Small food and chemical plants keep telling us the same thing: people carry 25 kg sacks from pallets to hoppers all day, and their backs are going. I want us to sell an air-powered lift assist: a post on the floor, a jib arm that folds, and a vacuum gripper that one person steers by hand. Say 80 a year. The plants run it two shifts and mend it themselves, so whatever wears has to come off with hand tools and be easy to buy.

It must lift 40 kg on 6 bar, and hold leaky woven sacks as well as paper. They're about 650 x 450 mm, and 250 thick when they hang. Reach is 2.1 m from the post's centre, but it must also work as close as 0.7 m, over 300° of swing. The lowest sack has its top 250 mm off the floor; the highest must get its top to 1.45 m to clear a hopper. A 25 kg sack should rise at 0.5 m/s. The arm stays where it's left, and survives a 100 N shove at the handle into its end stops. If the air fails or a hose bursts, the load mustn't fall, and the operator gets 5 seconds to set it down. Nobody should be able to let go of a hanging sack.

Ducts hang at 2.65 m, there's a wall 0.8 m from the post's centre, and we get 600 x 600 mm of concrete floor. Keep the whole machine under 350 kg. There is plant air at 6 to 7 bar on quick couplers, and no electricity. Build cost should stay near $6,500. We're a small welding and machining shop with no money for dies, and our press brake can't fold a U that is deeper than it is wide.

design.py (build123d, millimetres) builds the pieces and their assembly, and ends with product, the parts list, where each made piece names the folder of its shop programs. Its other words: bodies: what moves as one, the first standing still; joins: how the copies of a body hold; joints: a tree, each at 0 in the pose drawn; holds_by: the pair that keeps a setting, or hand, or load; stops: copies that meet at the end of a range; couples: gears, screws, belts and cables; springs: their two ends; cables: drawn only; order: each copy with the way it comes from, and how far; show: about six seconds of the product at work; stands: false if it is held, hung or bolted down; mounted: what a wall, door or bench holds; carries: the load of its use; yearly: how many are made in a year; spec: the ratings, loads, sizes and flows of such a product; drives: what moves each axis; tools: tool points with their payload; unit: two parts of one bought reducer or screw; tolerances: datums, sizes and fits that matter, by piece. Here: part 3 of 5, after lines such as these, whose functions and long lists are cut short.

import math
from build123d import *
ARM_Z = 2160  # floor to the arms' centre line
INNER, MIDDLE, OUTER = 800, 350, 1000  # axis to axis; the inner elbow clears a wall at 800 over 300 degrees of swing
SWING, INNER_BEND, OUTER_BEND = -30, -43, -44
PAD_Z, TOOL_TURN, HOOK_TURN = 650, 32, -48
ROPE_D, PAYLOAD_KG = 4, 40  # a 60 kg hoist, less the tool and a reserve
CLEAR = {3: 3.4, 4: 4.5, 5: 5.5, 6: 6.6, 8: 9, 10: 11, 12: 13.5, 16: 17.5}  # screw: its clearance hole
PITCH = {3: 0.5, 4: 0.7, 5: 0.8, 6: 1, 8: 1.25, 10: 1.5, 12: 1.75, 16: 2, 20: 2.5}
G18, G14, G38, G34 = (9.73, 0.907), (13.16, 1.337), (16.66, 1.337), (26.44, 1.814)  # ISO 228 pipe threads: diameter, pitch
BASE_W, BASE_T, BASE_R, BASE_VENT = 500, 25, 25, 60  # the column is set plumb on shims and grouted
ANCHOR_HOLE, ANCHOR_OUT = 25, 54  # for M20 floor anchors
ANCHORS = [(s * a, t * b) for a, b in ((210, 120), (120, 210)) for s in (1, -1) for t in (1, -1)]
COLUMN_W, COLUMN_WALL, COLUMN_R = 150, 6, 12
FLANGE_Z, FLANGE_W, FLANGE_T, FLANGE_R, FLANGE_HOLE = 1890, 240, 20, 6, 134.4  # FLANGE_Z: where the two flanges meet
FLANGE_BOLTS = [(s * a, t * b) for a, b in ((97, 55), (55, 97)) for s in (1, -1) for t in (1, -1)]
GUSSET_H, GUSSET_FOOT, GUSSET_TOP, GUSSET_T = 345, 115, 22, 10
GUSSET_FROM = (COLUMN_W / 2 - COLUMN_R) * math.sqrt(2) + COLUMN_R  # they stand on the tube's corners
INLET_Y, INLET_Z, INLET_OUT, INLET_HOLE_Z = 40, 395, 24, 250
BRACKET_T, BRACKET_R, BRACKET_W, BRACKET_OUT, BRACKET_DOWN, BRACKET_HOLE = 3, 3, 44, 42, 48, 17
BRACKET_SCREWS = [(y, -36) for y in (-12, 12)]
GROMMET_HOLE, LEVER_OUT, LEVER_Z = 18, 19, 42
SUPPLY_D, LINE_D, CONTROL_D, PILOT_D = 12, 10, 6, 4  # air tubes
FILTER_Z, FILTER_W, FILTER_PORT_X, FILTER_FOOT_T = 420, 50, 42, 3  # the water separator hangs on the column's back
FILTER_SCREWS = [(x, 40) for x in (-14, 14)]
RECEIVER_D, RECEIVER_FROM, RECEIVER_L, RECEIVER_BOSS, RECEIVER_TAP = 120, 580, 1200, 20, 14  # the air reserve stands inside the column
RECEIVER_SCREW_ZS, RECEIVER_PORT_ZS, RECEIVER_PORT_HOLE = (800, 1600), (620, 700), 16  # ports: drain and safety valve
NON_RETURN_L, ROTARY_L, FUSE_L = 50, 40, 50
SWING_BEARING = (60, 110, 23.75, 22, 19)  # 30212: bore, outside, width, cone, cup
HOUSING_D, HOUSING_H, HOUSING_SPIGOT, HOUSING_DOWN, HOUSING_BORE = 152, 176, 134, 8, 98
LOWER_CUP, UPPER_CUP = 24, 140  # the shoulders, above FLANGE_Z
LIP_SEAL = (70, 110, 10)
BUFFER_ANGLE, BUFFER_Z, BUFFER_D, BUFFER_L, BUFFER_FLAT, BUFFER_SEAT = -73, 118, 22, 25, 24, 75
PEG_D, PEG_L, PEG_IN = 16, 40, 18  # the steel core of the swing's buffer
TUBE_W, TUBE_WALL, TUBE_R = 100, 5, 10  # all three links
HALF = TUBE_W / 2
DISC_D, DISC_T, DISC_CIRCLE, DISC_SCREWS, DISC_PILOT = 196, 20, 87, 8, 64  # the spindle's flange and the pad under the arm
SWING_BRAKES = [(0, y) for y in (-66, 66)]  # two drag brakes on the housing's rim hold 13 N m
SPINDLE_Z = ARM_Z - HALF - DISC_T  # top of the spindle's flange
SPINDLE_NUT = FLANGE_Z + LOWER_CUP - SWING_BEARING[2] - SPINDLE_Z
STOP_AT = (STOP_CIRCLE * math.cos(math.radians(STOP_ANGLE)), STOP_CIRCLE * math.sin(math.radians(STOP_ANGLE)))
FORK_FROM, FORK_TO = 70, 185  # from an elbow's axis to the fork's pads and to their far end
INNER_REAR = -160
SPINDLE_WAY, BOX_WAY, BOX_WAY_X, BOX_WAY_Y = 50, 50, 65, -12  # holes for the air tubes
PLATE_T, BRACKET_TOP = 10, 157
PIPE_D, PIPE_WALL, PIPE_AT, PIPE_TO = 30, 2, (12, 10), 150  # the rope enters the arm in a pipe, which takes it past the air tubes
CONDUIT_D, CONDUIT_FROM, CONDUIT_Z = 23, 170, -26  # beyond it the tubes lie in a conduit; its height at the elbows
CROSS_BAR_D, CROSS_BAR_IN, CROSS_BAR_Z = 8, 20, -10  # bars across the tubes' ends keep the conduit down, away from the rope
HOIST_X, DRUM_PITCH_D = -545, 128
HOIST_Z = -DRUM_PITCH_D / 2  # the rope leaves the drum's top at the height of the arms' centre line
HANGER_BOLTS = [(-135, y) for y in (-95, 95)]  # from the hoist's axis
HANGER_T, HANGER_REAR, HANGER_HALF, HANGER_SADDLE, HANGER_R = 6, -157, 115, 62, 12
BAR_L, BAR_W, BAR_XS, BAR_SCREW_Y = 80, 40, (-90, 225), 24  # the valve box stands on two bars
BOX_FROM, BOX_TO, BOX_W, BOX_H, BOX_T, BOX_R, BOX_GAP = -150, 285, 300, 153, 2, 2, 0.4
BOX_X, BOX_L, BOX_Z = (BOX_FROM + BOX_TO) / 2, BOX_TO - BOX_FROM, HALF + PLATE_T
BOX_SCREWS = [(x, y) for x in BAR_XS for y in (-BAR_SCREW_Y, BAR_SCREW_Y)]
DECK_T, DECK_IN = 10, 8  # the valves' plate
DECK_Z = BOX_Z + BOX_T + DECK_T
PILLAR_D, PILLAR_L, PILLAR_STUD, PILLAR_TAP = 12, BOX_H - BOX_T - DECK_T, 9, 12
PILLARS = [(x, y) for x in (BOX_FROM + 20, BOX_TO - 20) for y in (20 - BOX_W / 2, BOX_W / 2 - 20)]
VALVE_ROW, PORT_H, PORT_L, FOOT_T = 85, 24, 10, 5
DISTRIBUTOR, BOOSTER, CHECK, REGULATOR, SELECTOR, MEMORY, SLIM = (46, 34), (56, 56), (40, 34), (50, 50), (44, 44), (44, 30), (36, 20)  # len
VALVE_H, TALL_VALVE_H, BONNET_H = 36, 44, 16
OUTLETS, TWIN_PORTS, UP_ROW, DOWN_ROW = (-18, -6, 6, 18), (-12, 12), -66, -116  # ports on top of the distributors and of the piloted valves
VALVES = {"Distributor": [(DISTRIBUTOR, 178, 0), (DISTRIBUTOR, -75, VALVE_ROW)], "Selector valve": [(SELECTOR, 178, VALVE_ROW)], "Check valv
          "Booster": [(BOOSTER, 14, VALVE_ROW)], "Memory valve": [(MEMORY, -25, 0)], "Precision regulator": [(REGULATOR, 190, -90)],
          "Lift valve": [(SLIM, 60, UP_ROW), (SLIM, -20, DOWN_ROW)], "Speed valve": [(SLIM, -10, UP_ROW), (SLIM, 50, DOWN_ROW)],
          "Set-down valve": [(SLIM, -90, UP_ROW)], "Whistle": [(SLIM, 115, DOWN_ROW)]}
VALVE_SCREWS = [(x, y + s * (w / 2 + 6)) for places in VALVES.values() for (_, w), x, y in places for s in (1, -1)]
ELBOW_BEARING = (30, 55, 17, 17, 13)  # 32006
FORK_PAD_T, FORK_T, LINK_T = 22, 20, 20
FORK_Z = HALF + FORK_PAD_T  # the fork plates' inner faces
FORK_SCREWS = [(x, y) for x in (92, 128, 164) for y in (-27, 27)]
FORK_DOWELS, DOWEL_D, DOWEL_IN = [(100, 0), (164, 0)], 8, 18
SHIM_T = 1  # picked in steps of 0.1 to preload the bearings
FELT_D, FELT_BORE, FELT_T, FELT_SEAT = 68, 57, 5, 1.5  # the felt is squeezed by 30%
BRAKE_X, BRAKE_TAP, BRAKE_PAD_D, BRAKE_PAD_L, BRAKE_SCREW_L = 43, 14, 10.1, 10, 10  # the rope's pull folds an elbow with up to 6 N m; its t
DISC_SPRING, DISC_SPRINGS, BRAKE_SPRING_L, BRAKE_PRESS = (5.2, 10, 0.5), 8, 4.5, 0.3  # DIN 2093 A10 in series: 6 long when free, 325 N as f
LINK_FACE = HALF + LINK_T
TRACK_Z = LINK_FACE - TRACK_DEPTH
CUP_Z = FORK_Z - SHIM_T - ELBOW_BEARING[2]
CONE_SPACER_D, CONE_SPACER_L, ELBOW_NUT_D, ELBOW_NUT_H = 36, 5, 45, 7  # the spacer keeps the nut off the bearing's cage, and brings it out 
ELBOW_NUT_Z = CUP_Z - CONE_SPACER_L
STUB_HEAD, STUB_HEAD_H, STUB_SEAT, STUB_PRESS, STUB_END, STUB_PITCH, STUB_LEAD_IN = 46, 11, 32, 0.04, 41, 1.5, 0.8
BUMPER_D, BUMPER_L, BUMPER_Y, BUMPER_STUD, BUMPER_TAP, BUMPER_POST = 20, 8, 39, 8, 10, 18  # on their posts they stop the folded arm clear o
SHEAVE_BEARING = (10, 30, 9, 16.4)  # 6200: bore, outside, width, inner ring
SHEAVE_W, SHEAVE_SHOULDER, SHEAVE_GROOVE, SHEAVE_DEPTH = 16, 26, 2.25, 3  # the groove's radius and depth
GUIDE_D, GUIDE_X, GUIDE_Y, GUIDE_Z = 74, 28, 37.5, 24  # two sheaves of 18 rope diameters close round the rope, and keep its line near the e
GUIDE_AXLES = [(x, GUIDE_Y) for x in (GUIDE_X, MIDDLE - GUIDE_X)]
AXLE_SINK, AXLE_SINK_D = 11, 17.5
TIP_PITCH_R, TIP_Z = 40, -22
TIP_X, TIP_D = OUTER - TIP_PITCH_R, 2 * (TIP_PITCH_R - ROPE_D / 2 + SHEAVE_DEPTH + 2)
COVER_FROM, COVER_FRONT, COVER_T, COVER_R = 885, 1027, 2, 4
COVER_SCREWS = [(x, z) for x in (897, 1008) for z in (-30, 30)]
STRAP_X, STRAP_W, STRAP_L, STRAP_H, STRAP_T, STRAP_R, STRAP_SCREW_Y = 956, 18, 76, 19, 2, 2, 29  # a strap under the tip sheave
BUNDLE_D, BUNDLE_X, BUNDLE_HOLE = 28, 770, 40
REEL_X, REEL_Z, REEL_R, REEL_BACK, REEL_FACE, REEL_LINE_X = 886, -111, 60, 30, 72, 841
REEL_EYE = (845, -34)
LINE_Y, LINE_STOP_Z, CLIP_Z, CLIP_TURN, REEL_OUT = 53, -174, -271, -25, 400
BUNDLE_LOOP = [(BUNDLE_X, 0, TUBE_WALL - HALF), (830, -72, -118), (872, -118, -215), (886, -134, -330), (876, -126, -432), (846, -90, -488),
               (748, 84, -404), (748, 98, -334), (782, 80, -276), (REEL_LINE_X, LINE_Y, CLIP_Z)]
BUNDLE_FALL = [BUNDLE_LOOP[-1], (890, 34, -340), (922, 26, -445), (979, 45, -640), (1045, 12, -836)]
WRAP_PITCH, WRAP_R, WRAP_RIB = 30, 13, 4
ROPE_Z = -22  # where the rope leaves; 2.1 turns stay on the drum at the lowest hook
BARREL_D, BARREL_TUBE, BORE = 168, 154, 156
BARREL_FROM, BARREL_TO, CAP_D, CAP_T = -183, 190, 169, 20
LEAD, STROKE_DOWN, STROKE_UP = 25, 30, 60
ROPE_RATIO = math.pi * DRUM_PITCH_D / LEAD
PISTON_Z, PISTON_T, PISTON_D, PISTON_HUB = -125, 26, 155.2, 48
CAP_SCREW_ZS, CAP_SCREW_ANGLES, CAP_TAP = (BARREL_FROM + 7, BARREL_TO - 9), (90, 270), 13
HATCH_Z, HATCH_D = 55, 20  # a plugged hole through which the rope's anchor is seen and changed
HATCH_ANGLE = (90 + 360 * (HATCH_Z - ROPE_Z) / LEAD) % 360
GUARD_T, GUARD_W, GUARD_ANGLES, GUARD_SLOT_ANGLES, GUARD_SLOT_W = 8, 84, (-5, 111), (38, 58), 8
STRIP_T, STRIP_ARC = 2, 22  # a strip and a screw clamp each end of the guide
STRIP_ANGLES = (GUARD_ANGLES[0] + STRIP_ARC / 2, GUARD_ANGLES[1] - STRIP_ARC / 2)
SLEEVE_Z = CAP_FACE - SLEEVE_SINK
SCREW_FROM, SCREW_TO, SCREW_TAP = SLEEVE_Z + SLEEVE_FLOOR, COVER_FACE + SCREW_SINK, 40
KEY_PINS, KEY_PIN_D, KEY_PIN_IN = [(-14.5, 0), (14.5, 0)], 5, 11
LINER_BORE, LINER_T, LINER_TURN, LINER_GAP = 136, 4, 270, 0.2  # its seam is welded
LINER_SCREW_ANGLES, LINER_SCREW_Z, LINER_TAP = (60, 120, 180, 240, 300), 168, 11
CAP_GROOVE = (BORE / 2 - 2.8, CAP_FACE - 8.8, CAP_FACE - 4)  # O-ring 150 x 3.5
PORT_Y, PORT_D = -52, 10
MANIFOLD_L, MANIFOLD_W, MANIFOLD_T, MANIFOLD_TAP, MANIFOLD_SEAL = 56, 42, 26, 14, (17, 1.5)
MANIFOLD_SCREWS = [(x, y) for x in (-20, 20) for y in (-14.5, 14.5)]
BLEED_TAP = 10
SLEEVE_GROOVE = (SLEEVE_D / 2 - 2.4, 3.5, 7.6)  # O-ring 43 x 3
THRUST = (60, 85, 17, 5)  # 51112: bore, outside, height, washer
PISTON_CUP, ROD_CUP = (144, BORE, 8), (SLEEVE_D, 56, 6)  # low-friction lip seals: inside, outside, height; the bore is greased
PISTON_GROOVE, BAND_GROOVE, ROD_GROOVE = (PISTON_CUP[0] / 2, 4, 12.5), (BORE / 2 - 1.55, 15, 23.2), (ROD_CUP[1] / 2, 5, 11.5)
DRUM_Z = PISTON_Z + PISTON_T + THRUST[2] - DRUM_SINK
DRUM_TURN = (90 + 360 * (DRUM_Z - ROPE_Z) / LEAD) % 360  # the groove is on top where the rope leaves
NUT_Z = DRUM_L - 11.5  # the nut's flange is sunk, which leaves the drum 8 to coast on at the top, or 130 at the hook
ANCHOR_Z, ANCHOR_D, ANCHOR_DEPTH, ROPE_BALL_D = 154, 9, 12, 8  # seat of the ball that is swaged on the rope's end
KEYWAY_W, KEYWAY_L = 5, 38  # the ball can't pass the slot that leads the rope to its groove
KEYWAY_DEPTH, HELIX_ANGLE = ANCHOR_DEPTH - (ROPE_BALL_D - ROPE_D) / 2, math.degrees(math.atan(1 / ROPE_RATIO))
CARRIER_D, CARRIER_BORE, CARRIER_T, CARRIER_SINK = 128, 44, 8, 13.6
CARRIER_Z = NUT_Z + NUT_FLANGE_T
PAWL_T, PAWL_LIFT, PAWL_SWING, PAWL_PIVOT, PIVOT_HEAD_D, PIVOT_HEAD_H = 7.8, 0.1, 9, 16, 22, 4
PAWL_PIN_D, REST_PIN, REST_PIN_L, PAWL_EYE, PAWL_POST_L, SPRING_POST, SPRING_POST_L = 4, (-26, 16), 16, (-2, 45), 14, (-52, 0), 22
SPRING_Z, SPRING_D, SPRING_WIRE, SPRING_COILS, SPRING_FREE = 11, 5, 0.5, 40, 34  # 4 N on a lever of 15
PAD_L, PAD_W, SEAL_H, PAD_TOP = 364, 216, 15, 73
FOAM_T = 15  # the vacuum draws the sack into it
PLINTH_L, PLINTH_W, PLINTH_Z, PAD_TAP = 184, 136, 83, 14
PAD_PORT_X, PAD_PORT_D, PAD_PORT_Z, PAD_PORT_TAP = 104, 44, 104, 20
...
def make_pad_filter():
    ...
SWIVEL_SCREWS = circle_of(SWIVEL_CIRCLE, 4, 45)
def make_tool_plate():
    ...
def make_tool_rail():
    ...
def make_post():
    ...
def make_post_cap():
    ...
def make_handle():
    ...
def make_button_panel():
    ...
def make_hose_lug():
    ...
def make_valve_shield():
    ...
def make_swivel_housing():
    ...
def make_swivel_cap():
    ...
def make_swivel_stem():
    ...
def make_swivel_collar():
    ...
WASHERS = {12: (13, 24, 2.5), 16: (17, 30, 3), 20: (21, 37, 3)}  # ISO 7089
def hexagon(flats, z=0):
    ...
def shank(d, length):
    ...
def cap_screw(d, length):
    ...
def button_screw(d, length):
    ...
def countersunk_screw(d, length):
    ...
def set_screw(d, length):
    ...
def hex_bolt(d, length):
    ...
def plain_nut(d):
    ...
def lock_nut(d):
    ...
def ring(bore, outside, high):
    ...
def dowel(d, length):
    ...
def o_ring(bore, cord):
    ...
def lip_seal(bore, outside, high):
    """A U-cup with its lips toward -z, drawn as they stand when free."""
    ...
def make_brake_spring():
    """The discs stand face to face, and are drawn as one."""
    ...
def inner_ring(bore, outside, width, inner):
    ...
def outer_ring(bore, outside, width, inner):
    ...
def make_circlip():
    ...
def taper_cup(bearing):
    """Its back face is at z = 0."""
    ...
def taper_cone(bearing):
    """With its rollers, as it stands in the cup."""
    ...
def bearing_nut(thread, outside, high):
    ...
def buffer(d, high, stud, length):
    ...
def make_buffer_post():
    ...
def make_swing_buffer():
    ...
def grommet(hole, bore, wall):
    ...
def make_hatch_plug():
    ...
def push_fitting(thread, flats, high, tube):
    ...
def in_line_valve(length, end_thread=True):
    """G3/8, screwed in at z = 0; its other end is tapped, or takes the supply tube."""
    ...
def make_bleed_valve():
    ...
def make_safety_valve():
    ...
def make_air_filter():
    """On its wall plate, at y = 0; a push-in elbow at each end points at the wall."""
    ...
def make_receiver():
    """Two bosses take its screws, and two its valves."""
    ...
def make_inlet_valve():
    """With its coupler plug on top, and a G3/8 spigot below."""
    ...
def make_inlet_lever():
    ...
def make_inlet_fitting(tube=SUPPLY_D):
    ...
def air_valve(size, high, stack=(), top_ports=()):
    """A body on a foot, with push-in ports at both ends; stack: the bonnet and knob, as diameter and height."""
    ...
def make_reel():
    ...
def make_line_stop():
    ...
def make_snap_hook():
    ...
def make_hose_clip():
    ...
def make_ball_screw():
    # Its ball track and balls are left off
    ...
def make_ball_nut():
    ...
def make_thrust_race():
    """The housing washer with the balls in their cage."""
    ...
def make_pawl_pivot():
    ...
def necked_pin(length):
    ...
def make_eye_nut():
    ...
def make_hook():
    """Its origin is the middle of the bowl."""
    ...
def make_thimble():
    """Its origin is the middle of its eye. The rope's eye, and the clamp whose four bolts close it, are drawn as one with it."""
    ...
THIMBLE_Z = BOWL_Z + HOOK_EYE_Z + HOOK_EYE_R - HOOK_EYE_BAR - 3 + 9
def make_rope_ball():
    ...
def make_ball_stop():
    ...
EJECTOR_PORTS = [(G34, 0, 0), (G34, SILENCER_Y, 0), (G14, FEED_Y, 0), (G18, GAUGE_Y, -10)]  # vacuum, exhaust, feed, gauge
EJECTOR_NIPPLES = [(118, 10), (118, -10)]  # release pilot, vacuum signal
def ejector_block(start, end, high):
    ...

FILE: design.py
def make_ejector_head():
    with BuildPart() as head:
        add(ejector_block(*EJECTOR_XS[:2], EJECTOR_H - 2))
        for thread, y, z in EJECTOR_PORTS:
            with Locations(Plane.YZ.offset(EJECTOR_XS[0])), Locations((y, z)):
                Hole(thread[0] / 2, 18)
        with Locations(Plane.YZ.offset(EJECTOR_XS[1])), Locations(*EJECTOR_SCREWS):
            Hole(4 / 2, 10)
        with Locations(Plane.YZ.offset(EJECTOR_XS[0])), Locations(*EJECTOR_NIPPLES):
            Cylinder(NIPPLE_D / 2, NIPPLE_L, align=DOWN)
    return head.part


def make_ejector_body():
    with BuildPart() as body:
        add(ejector_block(*EJECTOR_XS[1:], EJECTOR_H))
        with Locations(Plane.YZ.offset(EJECTOR_XS[2])), Locations(*EJECTOR_SCREWS):
            CounterBoreHole(CLEAR[4] / 2, 4, EJECTOR_SINK)
    return body.part


def make_silencer():
    with BuildPart() as silencer:
        revolve(half_section([(9, -14), (G34[0] / 2, -14), (G34[0] / 2, 0), (18, 0), (18, 6), (SILENCER_D / 2, 6, 2), (SILENCER_D / 2, SILENCER_L, 3), (9, SILENCER_L)]), Axis.Z)
    return silencer.part


def make_vacuum_nipple():
    with BuildPart() as nipple:
        revolve(half_section([*shank(G34[0], 16), (G34[0] / 2, UNION_Z, 0.6), (0, UNION_Z)]), Axis.Z)
        extrude(hexagon(32), 10)
        Hole(8.5)
    return nipple.part


def make_union_nut():
    with BuildPart() as nut:
        extrude(hexagon(32, UNION_Z - 12), 18)
        Hole(UNION_NECK / 2 + 0.25)
        Cylinder(G34[0] / 2, UNION_Z + 3, align=UP, mode=Mode.SUBTRACT)
    return nut.part


def make_vacuum_elbow():
    tail = PAD_PORT_Z + UNION_Z - EJECTOR_Z
    with BuildPart() as elbow:
        Sphere(17)
        revolve(half_section([(0, tail), (12, tail), (12, tail + 3), (UNION_NECK / 2, tail + 3), (UNION_NECK / 2, tail + 10), (14, tail + 10), (14, -30), (17.5, -30), (17.5, -22), (16, -22), (16, 0), (0, 0)]), Axis.Z)
        with Locations(Plane.YZ):
            Cylinder(15.5, EJECTOR_XS[0], align=UP)
            Cylinder(G34[0] / 2, EJECTOR_XS[0] + 14, align=UP)
            Cylinder(9, EJECTOR_XS[0] + 14, align=UP, mode=Mode.SUBTRACT)
        Cylinder(8.5, -tail, align=DOWN, mode=Mode.SUBTRACT)
    return elbow.part


def make_feed_elbow():
    """Its thread points to -z, its push-in leg to -y."""
    with BuildPart() as elbow:
        Cylinder(G14[0] / 2, 10, align=DOWN)
        extrude(hexagon(17), 8)
        Cylinder(7.5, 26, align=UP)
        with Locations(Plane.XZ), Locations((0, 18)):
            Cylinder(7, 20, align=UP)
            with Locations((0, 0, 16)):
                Cylinder(9, 38, align=UP)
    return elbow.part


def make_vacuum_gauge():
    with BuildPart() as gauge:
        revolve(half_section([(0, -8), (G18[0] / 2, -8), (G18[0] / 2, 0), (7, 0), (7, 5), (14, 5, 1), (14, 17, 1), (0, 17)]), Axis.Z)
    return gauge.part


def button_valve(ports):
    """It stands behind the panel, whose back is at z = 0."""
    with BuildPart() as valve:
        Box(30, 30, BUTTON_DEPTH, align=DOWN)
        Cylinder(11, PANEL_T + 6, align=UP)
        Box(BUTTON_KEY[0] - 0.3, BUTTON_KEY[1] - 0.3, PANEL_T - 0.5, align=(Align.CENTER, Align.MIN, Align.MIN))
        with Locations(*[(0, y, -BUTTON_DEPTH) for y in ports]):
            Cylinder(NIPPLE_D / 2, NIPPLE_L, align=DOWN)
    return valve.part


def make_button_head():
    with BuildPart() as head:
        revolve(half_section([(11, 0), (14.5, 0), (14.5, 8, 1), (11, 8), (11, 12, 1.5), (0, 12), (0, 7), (11, 7)]), Axis.Z)
    return head.part


def make_grip_valve():
    wide, deep, high = GRIP_VALVE
    middle = sum(GRIP_SCREW_ZS) / 2
    with BuildPart() as valve:
        with Locations((0, deep / 2, middle)):
            Box(wide, deep, high)
            Cylinder(8, high + 2 * PORT_L)
        with Locations(Plane.XZ), Locations(*[(0, z) for z in GRIP_SCREW_ZS]):
            Hole(CLEAR[3] / 2)
        with Locations(Plane.XZ.offset(-deep)), Locations(*[(0, z) for z in GRIP_PORT_ZS]):
            Cylinder(NIPPLE_D / 2, NIPPLE_L, align=DOWN)
    return valve.part


def make_sack():
    with BuildPart() as sack:
        for z, length, width, corner in SACK:
            with BuildSketch(Plane.XY.offset(z)):
                RectangleRounded(length, width, corner)
        loft()
    return sack.part


# ================================================================ where the links stand
OVER = Rot(180, 0, 0)
WORLD = Location()
INNER_ARM = Pos(0, 0, ARM_Z) * Rot(0, 0, SWING)
LINK = INNER_ARM * Pos(INNER, 0, 0) * Rot(0, 0, INNER_BEND)
OUTER_ARM = LINK * Pos(MIDDLE, 0, 0) * Rot(0, 0, OUTER_BEND)
TOOL = OUTER_ARM * Pos(OUTER, 0, PAD_Z - ARM_Z) * Rot(0, 0, TOOL_TURN - SWING - INNER_BEND - OUTER_BEND)
HOOK = TOOL * Rot(0, 0, HOOK_TURN)
INLET = Pos(COLUMN_W / 2, INLET_Y, INLET_Z)
FILTER_AT = Pos(0, COLUMN_W / 2, FILTER_Z)
COLUMN_BACK = Location(Plane(origin=(0, COLUMN_W / 2, 0), x_dir=(-1, 0, 0), z_dir=(0, 1, 0)))  # its y points up
HOUSING_AT = Pos(0, 0, FLANGE_Z) * Rot(0, 0, BUFFER_ANGLE)
SPINDLE_AT = INNER_ARM * Pos(0, 0, SPINDLE_Z - ARM_Z)
SIDE = INNER_ARM * Location(Plane.XZ)
FORKS = [fork * side for fork in (INNER_ARM * Pos(INNER, 0, 0) * Rot(0, 0, 180), OUTER_ARM) for side in (WORLD, OVER)]  # inner upper, inner lower, outer upper, outer lower
LINK_SIDES = [LINK, LINK * OVER]
BUMPERS = [fork * Pos(FORK_FROM, y, HALF + FORK_PAD_T / 2) * Rot(0, -90, 0) for fork in FORKS for y in (-BUMPER_Y, BUMPER_Y)]
BRAKES = [fork * Pos(BRAKE_X, 0, TRACK_Z) for fork in FORKS] + [INNER_ARM * Pos(x, y, FLANGE_Z + HOUSING_H - ARM_Z) for x, y in SWING_BRAKES]
CROSS_BARS = [frame * Pos(x, 0, CROSS_BAR_Z) * Rot(90, 0, 0) for frame, xs in ((INNER_ARM, INNER_BARS), (LINK, LINK_BARS), (OUTER_ARM, OUTER_BARS)) for x in xs]
GUIDES = [side * Pos(x, y, 0) for side in LINK_SIDES for x, y in GUIDE_AXLES]
TIP = OUTER_ARM * Pos(TIP_X, 0, TIP_Z) * Rot(90, 0, 0)
GUIDE_SEATS = [LINK * Pos(x, s * y, GUIDE_Z) for s in (1, -1) for x, y in GUIDE_AXLES]
SHEAVES = GUIDE_SEATS + [TIP]
COVER_SIDES = [OUTER_ARM * Pos(x, s * (HALF + COVER_T), z) * Rot(-90 * s, 0, 0) for s in (1, -1) for x, z in COVER_SCREWS]
HOIST = SIDE * Pos(HOIST_X, HOIST_Z, 0)
PISTON_AT = HOIST * Pos(0, 0, PISTON_Z)
DRUM_AT = HOIST * Pos(0, 0, DRUM_Z) * Rot(0, 0, DRUM_TURN)
ROPE_END = DRUM_AT * Location(ANCHOR) * Pos(0, 0, ROPE_BALL_D / 2 - ANCHOR_DEPTH) * Rot(0, 0, HELIX_ANGLE)
CARRIER = DRUM_AT * Pos(0, 0, CARRIER_Z + CARRIER_T)
MANIFOLD = HOIST * Pos(0, PORT_Y, BARREL_FROM - CAP_T)

HOIST_PORT, BLEED_PORT = (MANIFOLD * Location(radial(MANIFOLD_L / 2, angle, -MANIFOLD_T / 2)) for angle in (0, 180))
HOIST_BOLTS = [HOIST * Pos(x, y, 0) * side * Pos(0, 0, HALF) for side in (WORLD, OVER) for x, y in HANGER_BOLTS]  # all heads are outside
DECK = INNER_ARM * Pos(0, 0, DECK_Z)
BOX_PORT = DECK * Pos(BOX_FROM, VALVE_ROW, PORT_H) * Rot(0, -90, 0)  # where the hoist's tube leaves the valve box
HANDLE = TOOL * Pos(HANDLE_X, 0, HANDLE_Z) * Location(Plane.YZ)
BUTTON_PLACES = [HANDLE * Pos(y, z, -HANDLE_D / 2) * Rot(0, 180, 0) for y, z in BUTTONS]
LUG = TOOL * Pos(RAIL_FROM + LUG_D / 2 + 2, LUG_Y, HANDLE_Z + HANDLE_H)
SHIELD = TOOL * Pos(SHIELD_X, POST_W / 2, 0)
EJECTOR = TOOL * Pos(PAD_PORT_X, 0, EJECTOR_Z) * Rot(0, 0, EJECTOR_TURN)
SILENCER, FEED, GAUGE = [EJECTOR * Location(Plane(origin=(EJECTOR_XS[0], y, z), x_dir=(0, -1, 0), z_dir=(-1, 0, 0))) for _, y, z in EJECTOR_PORTS[1:]]
SPRING_WAY = (Vector(SPRING_EYE) - Vector(SPRING_POST)).normalized()
SPRING_AT = CARRIER * Location(Plane(origin=Vector(*SPRING_POST, SPRING_Z) + SPRING_WAY * (PAWL_PIN_D / 2 + 0.1), z_dir=SPRING_WAY))


def on(frame, plane):
    return frame * Location(plane)


def groove_middle(groove):
    return (groove[1] + groove[2]) / 2


def valve_places(name):
    return [DECK * Pos(x, y, 0) for _, x, y in VALVES[name]]


if __name__ == "__main__":
    gusset, flange, bracket, bar, pillar, hanger, rail = make_gusset(), make_flange(), make_hoist_bracket(), make_box_bar(), make_lid_pillar(), make_hanger(), make_tool_rail()
    fork_pad, fork_plate, stub_pin, link_plate, dust_ring = make_fork_pad(), make_fork_plate(), make_stub_pin(), make_link_plate(), make_dust_ring()
    guide_sheave, guide_spacer, tip_spacer, push_valve, button_head = make_guide_sheave(), make_guide_spacer(), make_tip_spacer(), button_valve(LIFT_PORTS), make_button_head()
    swing_cup, swing_cone, elbow_cup, elbow_cone = taper_cup(SWING_BEARING), taper_cone(SWING_BEARING), taper_cup(ELBOW_BEARING), taper_cone(ELBOW_BEARING)
    sheave_inner, sheave_outer, swivel_inner, swivel_outer = inner_ring(*SHEAVE_BEARING), outer_ring(*SHEAVE_BEARING), inner_ring(*SWIVEL_BEARING), outer_ring(*SWIVEL_BEARING)
    washer_12, washer_16, washer_20 = (ring(*WASHERS[d]) for d in (12, 16, 20))
    circlip, top_spacer, tip_axle, brake_pad, brake_spring, brake_screw = make_circlip(), make_top_spacer(), make_tip_axle(), make_brake_pad(), make_brake_spring(), set_screw(12, BRAKE_SCREW_L)
    anchor, flange_bolt, centre_bolt, nut_12, nut_20 = dowel(20, ANCHOR_OUT), hex_bolt(12, 60), hex_bolt(16, 80), lock_nut(12), plain_nut(20)
    m3x40, m4x50, m5x12, m6x35, m6x55, m6x75, m8x20, m10x35, m10x120, m12x35, m12x40 = (cap_screw(*size) for size in ((3, 40), (4, 50), (5, 12), (6, 35), (6, 55), (6, 75), (8, 20), (10, 35), (10, 120), (12, 35), (12, 40)))
    button_5x10, button_5x12, button_6x10, button_6x16, sunk_6x35 = button_screw(5, 10), button_screw(5, 12), button_screw(6, 10), button_screw(6, 16), countersunk_screw(6, 35)
    fork_dowel, key_pin = dowel(DOWEL_D, 36), dowel(KEY_PIN_D, 16)
    shim, elbow_nut, bumper = ring(ELBOW_BEARING[0] + 0.1, 42, SHIM_T), bearing_nut(ELBOW_BEARING[0], ELBOW_NUT_D, ELBOW_NUT_H), buffer(BUMPER_D, BUMPER_L, 6, BUMPER_STUD)
    buffer_post, cone_spacer, cross_bar, guide_strip, bleed_valve, pawl_screw = make_buffer_post(), make_cone_spacer(), make_cross_bar(), make_guide_strip(), make_bleed_valve(), make_pawl_pivot()
    column_grommet, button_5x8, button_8x16 = grommet(GROMMET_HOLE, SUPPLY_D, COLUMN_WALL), button_screw(5, 8), button_screw(8, 16)
    air_fuse, hoist_fitting = in_line_valve(FUSE_L), push_fitting(G38, 20, 20, LINE_D)
    distributor, pilot_valve, needle_valve = air_valve(DISTRIBUTOR, VALVE_H, top_ports=OUTLETS), air_valve(SLIM, VALVE_H, top_ports=TWIN_PORTS), air_valve(SLIM, VALVE_H, ((6, 10), (14, 8)))
    swing_seats = [HOUSING_AT * Pos(0, 0, UPPER_CUP), HOUSING_AT * Pos(0, 0, LOWER_CUP) * OVER]
    swivel_seats = [TOOL * Pos(0, 0, STEM_Z + k * SWIVEL_BEARING[2]) for k in range(2)]
    assembly = Compound(children=[
        WORLD * make_base_plate(),  # Base plate-1
        *[Pos(x, y, 0) * anchor for x, y in ANCHORS],  # Anchor stud
        *[Pos(x, y, BASE_T) * washer_20 for x, y in ANCHORS],  # Anchor washer
        *[Pos(x, y, BASE_T + WASHERS[20][2]) * nut_20 for x, y in ANCHORS],  # Anchor nut
        WORLD * make_column(),  # Column-1
        *[Rot(0, 0, 45 + 90 * k) * Pos(GUSSET_FROM, GUSSET_T / 2, BASE_T) * Rot(90, 0, 0) * gusset for k in range(4)],  # Gusset
        *[Pos(0, 0, z) * flange for z in (FLANGE_Z - FLANGE_T, FLANGE_Z)],  # Flange
        *[Pos(x, y, FLANGE_Z + FLANGE_T) * flange_bolt for x, y in FLANGE_BOLTS],  # Flange bolt
        *[Pos(x, y, FLANGE_Z - FLANGE_T) * OVER * nut_12 for x, y in FLANGE_BOLTS],  # Flange nut
        INLET * make_inlet_bracket(),  # Inlet bracket-1
        *[INLET * Pos(BRACKET_T, y, z) * Rot(0, 90, 0) * button_6x10 for y, z in BRACKET_SCREWS],  # Bracket screw
        INLET * Pos(INLET_OUT, 0, 0) * make_inlet_valve(),  # Inlet valve-1
        INLET * Pos(INLET_OUT, 0, 0) * make_inlet_lever(),  # Inlet lever-1
        INLET * Pos(INLET_OUT, 0, -BRACKET_T) * make_inlet_fitting(),  # Inlet fitting-1
        *[place * column_grommet for place in (Pos(COLUMN_W / 2, INLET_Y, INLET_HOLE_Z) * Rot(0, 90, 0), *(COLUMN_BACK * Pos(x, FILTER_Z) for x in (-FILTER_PORT_X, FILTER_PORT_X)))],  # Column grommet
        FILTER_AT * make_air_filter(),  # Air filter-1
        *[COLUMN_BACK * Pos(x, FILTER_Z + z, FILTER_FOOT_T) * button_6x10 for x, z in FILTER_SCREWS],  # Filter screw
        WORLD * make_receiver(),  # Air receiver-1
        *[COLUMN_BACK * Pos(0, z) * button_8x16 for z in RECEIVER_SCREW_ZS],  # Receiver screw
        Pos(0, 0, RECEIVER_FROM) * OVER * in_line_valve(NON_RETURN_L, False),  # Non-return valve-1
        Pos(0, 0, RECEIVER_FROM + RECEIVER_L) * in_line_valve(ROTARY_L, False),  # Rotary fitting-1
        *[place * bleed_valve for place in (COLUMN_BACK * Pos(0, RECEIVER_PORT_ZS[0], -COLUMN_WALL), BLEED_PORT)],  # Bleed valve
        COLUMN_BACK * Pos(0, RECEIVER_PORT_ZS[1], -COLUMN_WALL) * make_safety_valve(),  # Safety valve-1

        HOUSING_AT * make_swing_housing(),  # Swing housing-1
        on(HOUSING_AT, radial(BUFFER_SEAT - PEG_IN, 0, BUFFER_Z)) * dowel(PEG_D, PEG_L),  # Swing peg-1
        on(HOUSING_AT, radial(BUFFER_SEAT, 0, BUFFER_Z)) * make_swing_buffer(),  # Swing buffer-1
        *[seat * swing_cup for seat in swing_seats],  # Swing bearing cup
        *[seat * swing_cone for seat in swing_seats],  # Swing bearing cone
        HOUSING_AT * Pos(0, 0, HOUSING_H - LIP_SEAL[2]) * ring(*LIP_SEAL),  # Lip seal-1
        SPINDLE_AT * make_spindle(),  # Spindle-1
        SPINDLE_AT * Pos(0, 0, -DISC_T) * make_spindle_flange(),  # Spindle flange-1
        SPINDLE_AT * Pos(0, 0, SPINDLE_NUT) * OVER * bearing_nut(SWING_BEARING[0], 80, 11),  # Spindle nut-1
        *[SPINDLE_AT * Pos(x, y, -DISC_T) * OVER * m10x35 for x, y in DISC_HOLES],  # Spindle screw
        SPINDLE_AT * Pos(*STOP_AT, -DISC_T) * make_stop_pin(),  # Stop pin-1
        SPINDLE_AT * Pos(*STOP_AT, DISC_T) * button_screw(6, 30),  # Stop screw-1

        SPINDLE_AT * make_arm_pad(),  # Arm pad-1
        INNER_ARM * make_inner_tube(),  # Inner arm tube-1
        INNER_ARM * Pos(BOX_WAY_X, BOX_WAY_Y, HALF) * grommet(BOX_WAY, BOX_WAY - 6, TUBE_WALL),  # Arm grommet-1
        on(INNER_ARM, Plane.YZ.offset(INNER_REAR - PLATE_T)) * make_rear_plate(),  # Rear plate-1
        on(INNER_ARM, Plane.YZ.offset(INNER_REAR - PLATE_T)) * Pos(*PIPE_AT) * make_rope_pipe(),  # Rope pipe-1
        *[place * cross_bar for place in CROSS_BARS],  # Cross bar
        *[SIDE * Pos(0, 0, z) * bracket for z in (HALF - PLATE_T, -HALF)],  # Hoist bracket
        *[INNER_ARM * Pos(x, 0, HALF) * bar for x in BAR_XS],  # Box bar
        INNER_ARM * Pos(0, 0, BOX_Z) * make_valve_box(),  # Valve box-1
        DECK * Pos(0, 0, -DECK_T) * make_valve_deck(),  # Valve deck-1
        *[DECK * Pos(x, y, 0) * m8x20 for x, y in BOX_SCREWS],  # Box screw
        *[place * distributor for place in valve_places("Distributor")],  # Distributor
        valve_places("Selector valve")[0] * air_valve(SELECTOR, VALVE_H, top_ports=TWIN_PORTS),  # Selector valve-1
        valve_places("Check valve")[0] * air_valve(CHECK, VALVE_H, top_ports=(0,)),  # Check valve-1
        valve_places("Booster")[0] * air_valve(BOOSTER, TALL_VALVE_H, ((54, BONNET_H),), (0,)),  # Booster-1
        valve_places("Memory valve")[0] * air_valve(MEMORY, VALVE_H, top_ports=TWIN_PORTS),  # Memory valve-1
        valve_places("Precision regulator")[0] * air_valve(REGULATOR, TALL_VALVE_H, ((46, 40), (10, 14), (36, 16))),  # Precision regulator-1
        *[place * pilot_valve for place in valve_places("Lift valve")],  # Lift valve
        *[place * needle_valve for place in valve_places("Speed valve")],  # Speed valve
        valve_places("Set-down valve")[0] * air_valve(SLIM, VALVE_H, ((18, BONNET_H),), (0,)),  # Set-down valve-1
        valve_places("Whistle")[0] * air_valve(SLIM, VALVE_H, ((18, BONNET_H), (10, 30))),  # Whistle-1
        *[DECK * Pos(x, y, FOOT_T) * m5x12 for x, y in VALVE_SCREWS],  # Valve screw
        BOX_PORT * Pos(0, 0, -BOX_T) * make_inlet_fitting(LINE_D),  # Box fitting-1
        *[DECK * Pos(x, y, 0) * pillar for x, y in PILLARS],  # Lid pillar
        DECK * Pos(0, 0, PILLAR_L) * make_box_lid(),  # Box lid-1
        *[DECK * Pos(x, y, PILLAR_L + BOX_T) * button_6x10 for x, y in PILLARS],  # Lid screw

        *[fork * Pos(0, 0, HALF) * fork_pad for fork in FORKS],  # Fork pad
        *[fork * Pos(0, 0, FORK_Z) * fork_plate for fork in FORKS],  # Fork plate
        *[fork * Pos(x, y, FORK_Z - DOWEL_IN) * fork_dowel for fork in FORKS for x, y in FORK_DOWELS],  # Fork dowel
        *[fork * Pos(x, y, FORK_Z + FORK_T) * washer_12 for fork in FORKS for x, y in FORK_SCREWS],  # Fork washer
        *[fork * Pos(x, y, FORK_Z + FORK_T + WASHERS[12][2]) * m12x40 for fork in FORKS for x, y in FORK_SCREWS],  # Fork screw
        *[place * buffer_post for place in BUMPERS],  # Buffer post
        *[place * Pos(0, 0, BUMPER_POST) * bumper for place in BUMPERS],  # Elbow buffer
        *[fork * stub_pin for fork in FORKS],  # Stub pin
        *[fork * Pos(0, 0, FORK_Z - SHIM_T) * shim for fork in FORKS],  # Shim
        *[fork * Pos(0, 0, CUP_Z) * elbow_cone for fork in FORKS],  # Elbow bearing cone
        *[fork * Pos(0, 0, CUP_Z) * elbow_cup for fork in FORKS],  # Elbow bearing cup
        *[fork * Pos(0, 0, ELBOW_NUT_Z) * cone_spacer for fork in FORKS],  # Cone spacer
        *[fork * Pos(0, 0, ELBOW_NUT_Z) * OVER * elbow_nut for fork in FORKS],  # Elbow nut
        *[fork * Pos(0, 0, LINK_FACE - FELT_SEAT) * dust_ring for fork in FORKS],  # Dust ring
        *[brake * brake_pad for brake in BRAKES],  # Brake pad
        *[brake * Pos(0, 0, BRAKE_PAD_L - BRAKE_PRESS) * brake_spring for brake in BRAKES],  # Brake spring
        *[brake * Pos(0, 0, BRAKE_PAD_L + BRAKE_SPRING_L + BRAKE_SCREW_L) * brake_screw for brake in BRAKES],  # Brake screw
        LINK * make_link_tube(),  # Link tube-1
        *[side * Pos(0, 0, HALF) * link_plate for side in LINK_SIDES],  # Link plate
        *[seat * guide_sheave for seat in GUIDE_SEATS],  # Guide sheave
        *[guide * Pos(0, 0, LINK_FACE - AXLE_SINK) * m10x120 for guide in GUIDES],  # Sheave screw
        *[seat * OVER * Pos(0, 0, SHEAVE_BEARING[2] / 2) * guide_spacer for seat in GUIDE_SEATS],  # Guide spacer
        *[seat * Pos(0, 0, SHEAVE_BEARING[2] / 2) * top_spacer for seat in GUIDE_SEATS],  # Top spacer
        *[place * Pos(0, 0, -SHEAVE_BEARING[2] / 2) * sheave_inner for place in SHEAVES],  # Sheave bearing inner
        *[place * Pos(0, 0, -SHEAVE_BEARING[2] / 2) * sheave_outer for place in SHEAVES],  # Sheave bearing outer
        *[place * Pos(0, 0, SHEAVE_BEARING[2] / 2) * circlip for place in SHEAVES],  # Sheave circlip

        OUTER_ARM * make_outer_tube(),  # Outer arm tube-1
        TIP * make_tip_sheave(),  # Tip sheave-1
        *[OUTER_ARM * Pos(x, 0, z) * Rot(90, 0, 0) * tip_axle for x, z in TIP_AXLES],  # Tip axle
        *[TIP * side * Pos(0, 0, SHEAVE_BEARING[2] / 2) * tip_spacer for side in (WORLD, OVER)],  # Tip spacer
        OUTER_ARM * make_tip_cover(),  # Tip cover-1
        *[place * button_5x10 for place in COVER_SIDES],  # Cover screw
        OUTER_ARM * Pos(STRAP_X, 0, -HALF) * OVER * make_tip_strap(),  # Tip strap-1
        *[OUTER_ARM * Pos(x, y, -HALF - STRAP_T) * OVER * button_5x8 for x, y in STRAP_SCREWS],  # Strap screw
        OUTER_ARM * Pos(BUNDLE_X, 0, -HALF) * OVER * grommet(BUNDLE_HOLE, BUNDLE_D + 4, TUBE_WALL),  # Bundle grommet-1
        OUTER_ARM * make_reel(),  # Hose reel-1
        OUTER_ARM * Pos(REEL_EYE[0], HALF + 4, REEL_EYE[1]) * Rot(-90, 0, 0) * button_5x10,  # Reel screw-1
        OUTER_ARM * Pos(REEL_LINE_X, LINE_Y, LINE_STOP_Z) * make_line_stop(),  # Line stop-1
        OUTER_ARM * Pos(REEL_LINE_X, LINE_Y, LINE_STOP_Z - 22) * make_snap_hook(),  # Snap hook-1
        OUTER_ARM * Pos(REEL_LINE_X, LINE_Y, CLIP_Z) * Rot(0, 0, CLIP_TURN) * make_hose_clip(),  # Hose clip-1

        HOIST * make_barrel(),  # Barrel-1
        *[HOIST * Pos(0, 0, z) * hanger for z in (HALF - PLATE_T - HANGER_T, PLATE_T - HALF)],  # Hanger
        *[place * m12x35 for place in HOIST_BOLTS],  # Hoist bolt
        *[place * Pos(0, 0, -PLATE_T - HANGER_T) * OVER * nut_12 for place in HOIST_BOLTS],  # Hoist nut
        HOIST * make_air_cap(),  # Air cap-1
        HOIST * Pos(0, 0, groove_middle(CAP_GROOVE)) * o_ring(150, 3.5),  # Cap O-ring-1
        HOIST * make_end_cover(),  # End cover-1
        *[on(HOIST, radial(BARREL_D / 2, a, z)) * button_6x16 for z in CAP_SCREW_ZS for a in CAP_SCREW_ANGLES],  # Barrel screw
        *[place * washer_16 for place in (HOIST * Pos(0, 0, BARREL_FROM - CAP_T) * OVER, HOIST * Pos(0, 0, BARREL_TO + CAP_T))],  # Centre washer
        *[place * Pos(0, 0, WASHERS[16][2]) * centre_bolt for place in (HOIST * Pos(0, 0, BARREL_FROM - CAP_T) * OVER, HOIST * Pos(0, 0, BARREL_TO + CAP_T))],  # Centre bolt
        HOIST * make_ball_screw(),  # Ball screw-1
        *[HOIST * Pos(x, y, SCREW_TO + KEY_PIN_IN - 16) * key_pin for x, y in KEY_PINS],  # Key pin
        HOIST * Pos(0, 0, SLEEVE_Z) * make_screw_sleeve(),  # Screw sleeve-1
        HOIST * Pos(0, 0, SLEEVE_Z + groove_middle(SLEEVE_GROOVE)) * o_ring(43, 3),  # Sleeve O-ring-1
        HOIST * Rot(0, 0, LINER_TURN) * make_liner(),  # Liner-1
        *[on(HOIST, radial(LINER_BORE / 2 + LINER_T, LINER_TURN + a, LINER_SCREW_Z)) * button_5x12 for a in LINER_SCREW_ANGLES],  # Liner screw
        HOIST * make_rope_guide(),  # Rope guide-1
        *[HOIST * Rot(0, 0, a) * guide_strip for a in STRIP_ANGLES],  # Guide strip
        *[on(HOIST, radial(BARREL_D / 2 + GUARD_T + STRIP_T, a, 0)) * button_6x16 for a in STRIP_ANGLES],  # Guide screw
        on(HOIST, radial(BARREL_D / 2, HATCH_ANGLE, HATCH_Z)) * make_hatch_plug(),  # Hatch plug-1
        MANIFOLD * make_manifold(),  # Manifold-1
        MANIFOLD * Pos(0, 0, 1 - MANIFOLD_SEAL[1]) * o_ring(13, 2),  # Manifold O-ring-1
        *[MANIFOLD * Pos(x, y, -MANIFOLD_T) * OVER * m6x35 for x, y in MANIFOLD_SCREWS],  # Manifold screw
        *[place * air_fuse for place in (HOIST_PORT, BOX_PORT)],  # Air fuse
        *[place * Pos(0, 0, FUSE_L) * hoist_fitting for place in (HOIST_PORT, BOX_PORT)],  # Hoist fitting
        PISTON_AT * make_piston(),  # Piston-1
        PISTON_AT * Pos(0, 0, PISTON_GROOVE[2] - PISTON_CUP[2]) * lip_seal(*PISTON_CUP),  # Piston seal-1
        PISTON_AT * Pos(0, 0, ROD_GROOVE[2] - ROD_CUP[2]) * lip_seal(*ROD_CUP),  # Rod seal-1
        PISTON_AT * Pos(0, 0, groove_middle(BAND_GROOVE) - 4) * ring(2 * BAND_GROOVE[0], 2 * (BAND_GROOVE[0] + 1.5), 8),  # Guide band-1
        PISTON_AT * Pos(0, 0, PISTON_T) * inner_ring(*THRUST[:2], THRUST[3], THRUST[1]),  # Thrust bearing washer-1
        PISTON_AT * Pos(0, 0, PISTON_T) * make_thrust_race(),  # Thrust bearing race-1
        DRUM_AT * make_drum(),  # Drum-1
        ROPE_END * make_rope_ball(),  # Rope ball-1
        DRUM_AT * Pos(0, 0, NUT_Z) * make_ball_nut(),  # Ball nut-1
        CARRIER * Pos(0, 0, -CARRIER_T) * make_pawl_carrier(),  # Pawl carrier-1
        *[CARRIER * Pos(x, y, 0) * sunk_6x35 for x, y in NUT_HOLES],  # Nut screw
        CARRIER * Pos(*REST_PIN, -CARRIER_T) * dowel(PAWL_PIN_D, REST_PIN_L),  # Pawl pin-1
        CARRIER * Pos(*SPRING_POST, -CARRIER_T) * necked_pin(SPRING_POST_L),  # Spring anchor-1
        CARRIER * PAWL_REST * Pos(0, 0, PAWL_LIFT) * make_pawl(),  # Pawl-1
        CARRIER * Pos(*SPRING_EYE, 2 * PAWL_LIFT) * necked_pin(PAWL_POST_L),  # Pawl post-1
        CARRIER * Pos(*PAWL_AT, 0) * pawl_screw,  # Pawl pivot-1
        CARRIER * Pos(*PAWL_STOP, 0) * pawl_screw,  # Pawl stop-1
        SPRING_AT * make_pawl_spring(),  # Pawl spring-1

        HOOK * Pos(0, 0, BALL_Z) * make_ball_stop(),  # Ball stop-1
        HOOK * Pos(0, 0, THIMBLE_Z) * make_thimble(),  # Thimble-1
        HOOK * Pos(0, 0, BOWL_Z) * make_hook(),  # Hook-1
        HOOK * Pos(0, 0, STEM_Z + EYE_BASE) * make_eye_nut(),  # Eye nut-1
        TOOL * Pos(0, 0, STEM_Z) * make_swivel_stem(),  # Swivel stem-1
        TOOL * Pos(0, 0, STEM_Z + EYE_BASE - COLLAR_L) * make_swivel_collar(),  # Swivel collar-1
        *[seat * swivel_inner for seat in swivel_seats],  # Swivel bearing inner
        *[seat * swivel_outer for seat in swivel_seats],  # Swivel bearing outer
        TOOL * Pos(0, 0, RAIL_Z) * make_swivel_housing(),  # Swivel housing-1
        TOOL * Pos(0, 0, SWIVEL_TOP) * make_swivel_cap(),  # Swivel cap-1
        *[TOOL * Pos(x, y, SWIVEL_TOP + SWIVEL_CAP_T) * m6x75 for x, y in SWIVEL_SCREWS],  # Swivel screw
        TOOL * make_pad_shell(),  # Pad shell-1
        TOOL * Pos(0, 0, SEAL_H - FOAM_T) * make_pad_seal(),  # Pad seal-1
        TOOL * Pos(0, 0, GRID_Z) * make_pad_filter(),  # Pad filter-1
        TOOL * Pos(0, 0, GRID_Z - GRID_T) * make_pad_grid(),  # Pad grid-1
        *[TOOL * Pos(x, y, GRID_Z - GRID_T) * OVER * button_5x12 for x, y in GRID_SCREWS],  # Grid screw

        TOOL * Pos(0, 0, PLINTH_Z) * make_tool_plate(),  # Tool plate-1
        *[TOOL * Pos(0, y, RAIL_Z) * rail for y in (-RAIL_Y, RAIL_Y)],  # Tool rail
        *[TOOL * Pos(x, y, RAIL_Z + RAIL_H - RAIL_SINK) * m6x55 for x, y in RAIL_SCREWS],  # Rail screw
        TOOL * Pos(POST_X, 0, 0) * make_post(),  # Post-1
        TOOL * Pos(POST_X, 0, POST_TOP) * make_post_cap(),  # Post cap-1
        HANDLE * make_handle(),  # Handle-1
        HANDLE * Pos(0, 0, -HANDLE_D / 2 - PANEL_T) * make_button_panel(),  # Button panel-1
        LUG * Pos(0, 0, -LUG_T / 2) * make_hose_lug(),  # Hose lug-1
        LUG * Pos(0, 0, LUG_T / 2) * ring(BUNDLE_D, BUNDLE_D + 6, 8),  # Bundle tie-1
        *[place * push_valve for place in BUTTON_PLACES[:2]],  # Button valve
        BUTTON_PLACES[2] * button_valve(SWITCH_PORTS),  # Grip switch-1
        *[place * Pos(0, 0, PANEL_T) * button_head for place in BUTTON_PLACES[:2]],  # Lift button
        BUTTON_PLACES[2] * Pos(0, 0, PANEL_T) * button_head,  # Grip button-1
        SHIELD * make_valve_shield(),  # Valve shield-1
        SHIELD * Pos(0, SHIELD_T, 0) * make_grip_valve(),  # Grip valve-1
        *[SHIELD * Pos(0, SHIELD_T + GRIP_VALVE[1], z) * Rot(-90, 0, 0) * m3x40 for z in GRIP_SCREW_ZS],  # Grip valve screw
        TOOL * Pos(PAD_PORT_X, 0, PAD_PORT_Z) * make_vacuum_nipple(),  # Vacuum nipple-1
        TOOL * Pos(PAD_PORT_X, 0, PAD_PORT_Z) * make_union_nut(),  # Union nut-1
        EJECTOR * make_vacuum_elbow(),  # Vacuum elbow-1
        EJECTOR * make_ejector_head(),  # Ejector head-1
        EJECTOR * make_ejector_body(),  # Ejector body-1
        *[on(EJECTOR, Plane.YZ.offset(EJECTOR_XS[2] - EJECTOR_SINK)) * Pos(y, z) * m4x50 for y, z in EJECTOR_SCREWS],  # Ejector screw
        SILENCER * make_silencer(),  # Silencer-1
        FEED * make_feed_elbow(),  # Feed elbow-1
        GAUGE * make_vacuum_gauge(),  # Vacuum gauge-1
        TOOL * make_sack(),  # Sack-1
    ])


# ================================================================ the product
X, Y, Z = (1, 0, 0), (0, 1, 0), (0, 0, 1)
BACK, LEFT, BELOW = (-1, 0, 0), (0, -1, 0), (0, 0, -1)
YELLOW, ORANGE, GENERAL = "#efb308 paint", "#d4571b paint", "ISO 2768-mK"
S235, S355, C45, DC01, FREE_STEEL, ALU = "mild steel S235", "structural steel S355", "steel C45", "steel DC01", "free-cutting steel 11SMnPb30", "aluminium 6061-T6"
CRMO, ALU_SHEET, ALU_SECTION = "alloy steel 42CrMo4", "aluminium 5052-H32", "aluminium 6063-T6"


def spot(frame, *point):
    return [round(v, 3) for v in (frame * Pos(*point)).position]


def way(frame, direction):
    return [round(v, 5) for v in ((frame * Pos(*direction)).position - frame.position).normalized()]


def some(name, first, last=None):
    return [f"{name}-{k}" for k in range(first, (last or first) + 1)]


def ones(*names):
    return [f"{name}-1" for name in names]


def thread(male, size, start, end):
    d, pitch = size if isinstance(size, tuple) else (size, PITCH[size])
    return {"male": male, "d": d, "pitch": pitch, "from": list(start), "to": list(end)}


def fit(d, z, size, ra=0.8):
    return {"at": [d / 2, 0, z], "size": size, "ra": ra}


def placed_hole(x, d, z, position=0.025):
    return {"at": [x + d / 2, 0, z], "size": "JS7", "position": position}


def made(name, material, finish, **more):
    return {name: {"folder": name.lower().replace(" ", "_"), "material": material, "finish": finish, **more}}


def bought(name, sold_as, finish=None, material=None, grams=None, **more):
    given = {"finish": finish, "material": material, "grams": grams}
    return {name: {"bought": sold_as, **{k: v for k, v in given.items() if v}, **more}}


def put(copies, frame=None, direction=Z, travel=0, **more):
    copies = [copies] if isinstance(copies, str) else copies
    return {"put": copies, **({"from": way(frame, direction), "travel": travel} if frame else {}), **more}


def run(d, finish, *points):
    return {"d": d, "finish": finish, "through": [[body, spot(frame, *point), way(frame, direction)] for body, frame, point, direction in points]}


def brake_parts(k):
    return [f"Brake {part}-{k}" for part in ("pad", "spring", "screw")]


def fork_parts(k):
    return [*some("Fork pad", k), *some("Fork plate", k), *some("Fork dowel", 2 * k - 1, 2 * k), *some("Fork washer", 6 * k - 5, 6 * k), *some("Fork screw", 6 * k - 5, 6 * k),
            *some("Buffer post", 2 * k - 1, 2 * k), *some("Elbow buffer", 2 * k - 1, 2 * k), *some("Stub pin", k), *some("Shim", k), *some("Elbow bearing cone", k), *some("Cone spacer", k), *some("Elbow nut", k), *brake_parts(k)]


def close_fork(k):
    fork = FORKS[k - 1]
    return [{"group": f"fork plate {k}", "steps": [put(f"Fork plate-{k}"), put(f"Stub pin-{k}", fork, Z, 60), put(f"Shim-{k}", fork, BELOW, 40)]},
            put(f"@fork plate {k}", fork, Z, 60), put(some("Fork dowel", 2 * k - 1, 2 * k), fork, Z, 45), put(some("Fork washer", 6 * k - 5, 6 * k), fork, Z, 10),
            put(some("Fork screw", 6 * k - 5, 6 * k), fork, Z, 45), *(put(copy, fork, Z, 30) for copy in brake_parts(k))]


def fit_elbow_nut(k):
    """Spacer and nut go in at the elbow's open side, past the sheaves' spacers."""
    side = (*polar(1, 120 if k <= 2 else 60), 0)
    return [{"put": [f"{name}-{k}"], "path": [[(top - STUB_END + 0.5) * v for v in way(FORKS[k - 1], BELOW)], [100 * v for v in way(LINK, side)]]}
            for name, top in (("Cone spacer", CUP_Z), ("Elbow nut", ELBOW_NUT_Z))]


def sheave_unit(k, wheel, spacers):
    place = SHEAVES[k - 1]
    return {"group": f"sheave {k}", "steps": [put(wheel), put([f"Sheave bearing inner-{k}", f"Sheave bearing outer-{k}"], place, Z, 20), put(f"Sheave circlip-{k}", in_place="opened"),
                                              put(spacers[0], place, Z, 20), put(spacers[1], place, BELOW, 20)]}


def fit_guide(k):
    return [sheave_unit(k, f"Guide sheave-{k}", [f"Top spacer-{k}", f"Guide spacer-{k}"]), put(f"@sheave {k}", LINK, BACK if k % 2 else X, 130), put(f"Sheave screw-{k}", GUIDES[k - 1], Z, 135)]


def bolt_flange(k, x, y):
    return [{"put": [f"Flange bolt-{k}"], "path": [[0, 0, 65], [x, y, 0]]}, {"put": [f"Flange nut-{k}"], "path": [[0, 0, -25], [x, y, 0]]}]


def valve_port(name, side, k=0):
    """The place of a port at one end of a valve, and the way out of it."""
    (length, _), x, y = VALVES[name][k]
    return (x + side * (length / 2 + PORT_L), y, PORT_H), (side, 0, 0)


def top_port(name, x=0, k=0, high=VALVE_H):
    _, x0, y = VALVES[name][k]
    return (x0 + x, y, high + PORT_L), Z


def on_deck(*points):
    return [("inner arm", DECK, point, direction) for point, direction in points]


def in_box(d, start, end, *between):
    """A tube from one port to another."""
    return run(d, "blue plastic", *on_deck(start, *between, (end[0], tuple(-v for v in end[1]))))


def through_links(y=0, z=0):
    """The conduit's way along the links' floors, and under the cross bars and sheaves of both elbows; y, z: a tube's place in it."""
    floor = TUBE_WALL - HALF + CONDUIT_D / 2 + 0.5
    places = [("inner arm", INNER_ARM, CONDUIT_FROM, 2 * BOX_WAY_Y, floor), ("inner arm", INNER_ARM, INNER - 300, 0, floor), ("inner arm", INNER_ARM, INNER_BARS[0], 0, CONDUIT_Z),
              *(("middle link", LINK, x, 0, CONDUIT_Z) for x in LINK_BARS), ("outer arm", OUTER_ARM, OUTER_BARS[0], 0, CONDUIT_Z), *(("outer arm", OUTER_ARM, x, 0, floor) for x in (300, BUNDLE_X - 180))]
    return [(body, frame, (x, y0 + y, z0 + z), X) for body, frame, x, y0, z0 in places]


def to_bundle(d, port, hole, place, *between):
    """A tube from a valve down through the deck, along the conduit, and into the wrapped bundle."""
    (x, y), (side, up) = hole, place
    return run(d, "black plastic", *on_deck(port, *between, ((BOX_WAY_X + x, BOX_WAY_Y + y, -DECK_T), BELOW)), ("inner arm", INNER_ARM, (BOX_WAY_X + x, BOX_WAY_Y + y, HALF - 20), BELOW), *through_links(side, up),
               ("outer arm", OUTER_ARM, (BUNDLE_X - 36, side, up - 6), X), ("outer arm", OUTER_ARM, (BUNDLE_X + up, side, TUBE_WALL - HALF), BELOW))


def button_port(k, y, direction):
    return "tool", TOOL, (HANDLE_X - HANDLE_D / 2 + BUTTON_DEPTH + NIPPLE_L, BUTTONS[k][0], HANDLE_Z + BUTTONS[k][1] + y), direction


def on_tool(*points):
    return [("tool", TOOL, point, direction) for point, direction in points]


def grip_port(k):
    return SHIELD_X, POST_W / 2 + SHIELD_T + GRIP_VALVE[1] + NIPPLE_L, GRIP_PORT_ZS[k]


def to_grip_valve(k):
    """A pilot tube's way between the panel and the shield, and round to a port of the grip valve."""
    x, z = -130 - 5 * k, GRIP_PORT_ZS[k]
    return on_tool(((x, 48, 270 - 6 * k), (-0.1, 1, -0.7)), ((x - 2, 80, z + 4), (0, 1, -0.3)), ((-116, 97, z), X), (grip_port(k), LEFT))


def to_ejector(k):
    """A pilot tube's way along the far rail to a port of the ejector."""
    y, (port_y, port_z) = 76 - 6 * k, EJECTOR_NIPPLES[k]
    return [*on_tool(((10, y, 104), (1, 0.2, 0))), ("tool", EJECTOR, (-20, port_y, port_z - 16), (1, 0.1, 0.9)), ("tool", EJECTOR, (EJECTOR_XS[0] - NIPPLE_L, port_y, port_z), X)]


def round_guide(x, leaving):
    """The rope on the inner one of two guide sheaves."""
    radius, bend = GUIDE_D / 2 - SHEAVE_DEPTH + ROPE_D / 2, INNER_BEND if leaving < 0 else OUTER_BEND
    angles = (90 - bend, 90) if leaving < 0 else (90, 90 + bend)
    return [("middle link", LINK, (x + polar(radius, a)[0], polar(radius, a)[1] - GUIDE_Y, GUIDE_Z), (*polar(1, a - 90), 0)) for a in angles]


def drum_rope():
    """From the ball along the slot, then round the groove."""
    heights = [k * LEAD / 4 + ROPE_Z - DRUM_Z for k in range(int((ANCHOR_Z + DRUM_Z - ROPE_Z) * 4 / LEAD - 0.5), 0, -1)]
    return [*(("drum", ROPE_END, (-x, 0, 0), BACK) for x in (0, 0.42 * KEYWAY_L)),
            *(("drum", DRUM_AT, (*polar(DRUM_PITCH_D / 2, 360 * z / LEAD), z), (*polar(ROPE_RATIO, 360 * z / LEAD - 90), -1)) for z in heights)]


def in_wrap(body, path, count):
    """Points of the hose bundle at the first twelfths of its path."""
    return [(body, OUTER_ARM, tuple(path @ (k / 12)), tuple(path % (k / 12))) for k in range(count)]


def spiral(body, path, start, end):
    """The raised edge of the spiral wrap, from one share of the path to another."""
    count, side, points = int(4 * path.length * (end - start) / WRAP_PITCH), Vector(Y), []
    for k in range(count + 1):
        share = start + (end - start) * k / count
        ahead = path % share
        side = ahead.cross(side).normalized()
        points.append((body, OUTER_ARM, tuple(path @ share + side * WRAP_R), tuple(ahead.cross(side) * 2 * math.pi * WRAP_R + ahead * WRAP_PITCH)))
    return run(WRAP_RIB, "black plastic", *points)


THROUGH_CLIP = (*polar(1, CLIP_TURN), 0)
FALL_END = (OUTER_ARM.inverse() * LUG * Pos(4, -4, 45)).position
FALL_WAY = tuple((FALL_END - Vector(BUNDLE_FALL[-1])).normalized())
LOOP_PATH, FALL_PATH = Spline(*BUNDLE_LOOP, tangents=(BELOW, THROUGH_CLIP)), Spline(*BUNDLE_FALL, FALL_END, tangents=(THROUGH_CLIP, FALL_WAY))
ROPE_SET, EJECTOR_UNIT, REEL_UNIT = "wire rope 4 mm 7x19 with thimble, bolted clamp, ball stop and latch hook", "multistage vacuum ejector, 1200 l/min, 6 bar, with non-return and piloted release", "spring reel 1.5 kg with line stop, snap hook and hose clip"
BALL_SCREW, THRUST_BEARING, INLET_VALVE, BUTTON_VALVE = "ball screw 40 x 25 with flanged nut, ends machined to order", "thrust ball bearing 51112", "ball valve G3/8 with coupler plug", "3/2 push-button air valve, shut at rest, 22 mm"
LATCHING_VALVE, UNION_ELBOW, PAWL_SCREW = "5/2 push-on push-off air valve, 22 mm", "elbow G3/4, male to union nut", "low-head shoulder screw 16 x 8, M12, 12.9, with thread lock"
SWING_TAPER, ELBOW_TAPER = "taper roller bearing 30212", "taper roller bearing 32006"
MANIFOLD_PORTS = [thread(False, size, (s * MANIFOLD_L / 2, 0, -MANIFOLD_T / 2), (s * (MANIFOLD_L / 2 - depth), 0, -MANIFOLD_T / 2)) for size, s, depth in ((G38, 1, MANIFOLD_TAP), (G18, -1, BLEED_TAP))]
G38_SPIGOT, RECEIVER_BACK = thread(True, G38, (0, 0, 0), (0, 0, -9)), COLUMN_W / 2 - COLUMN_WALL
RECEIVER_PORTS = [*(thread(False, 8, (0, RECEIVER_BACK, z), (0, RECEIVER_BACK - RECEIVER_TAP, z)) for z in RECEIVER_SCREW_ZS),
                  *(thread(False, G18, (0, RECEIVER_BACK, z), (0, RECEIVER_BACK - BLEED_TAP, z)) for z in RECEIVER_PORT_ZS),
                  *(thread(False, G38, (0, 0, z), (0, 0, z + s * RECEIVER_TAP)) for z, s in ((RECEIVER_FROM, 1), (RECEIVER_FROM + RECEIVER_L, -1)))]
BOX_VALVES = [copy for name, places in VALVES.items() for copy in some(name, 1, len(places))]

product = {
    "name": "Pneumatic lift assist: folding jib arm with air balancer hoist and vacuum sack gripper",
    "yearly": 80,
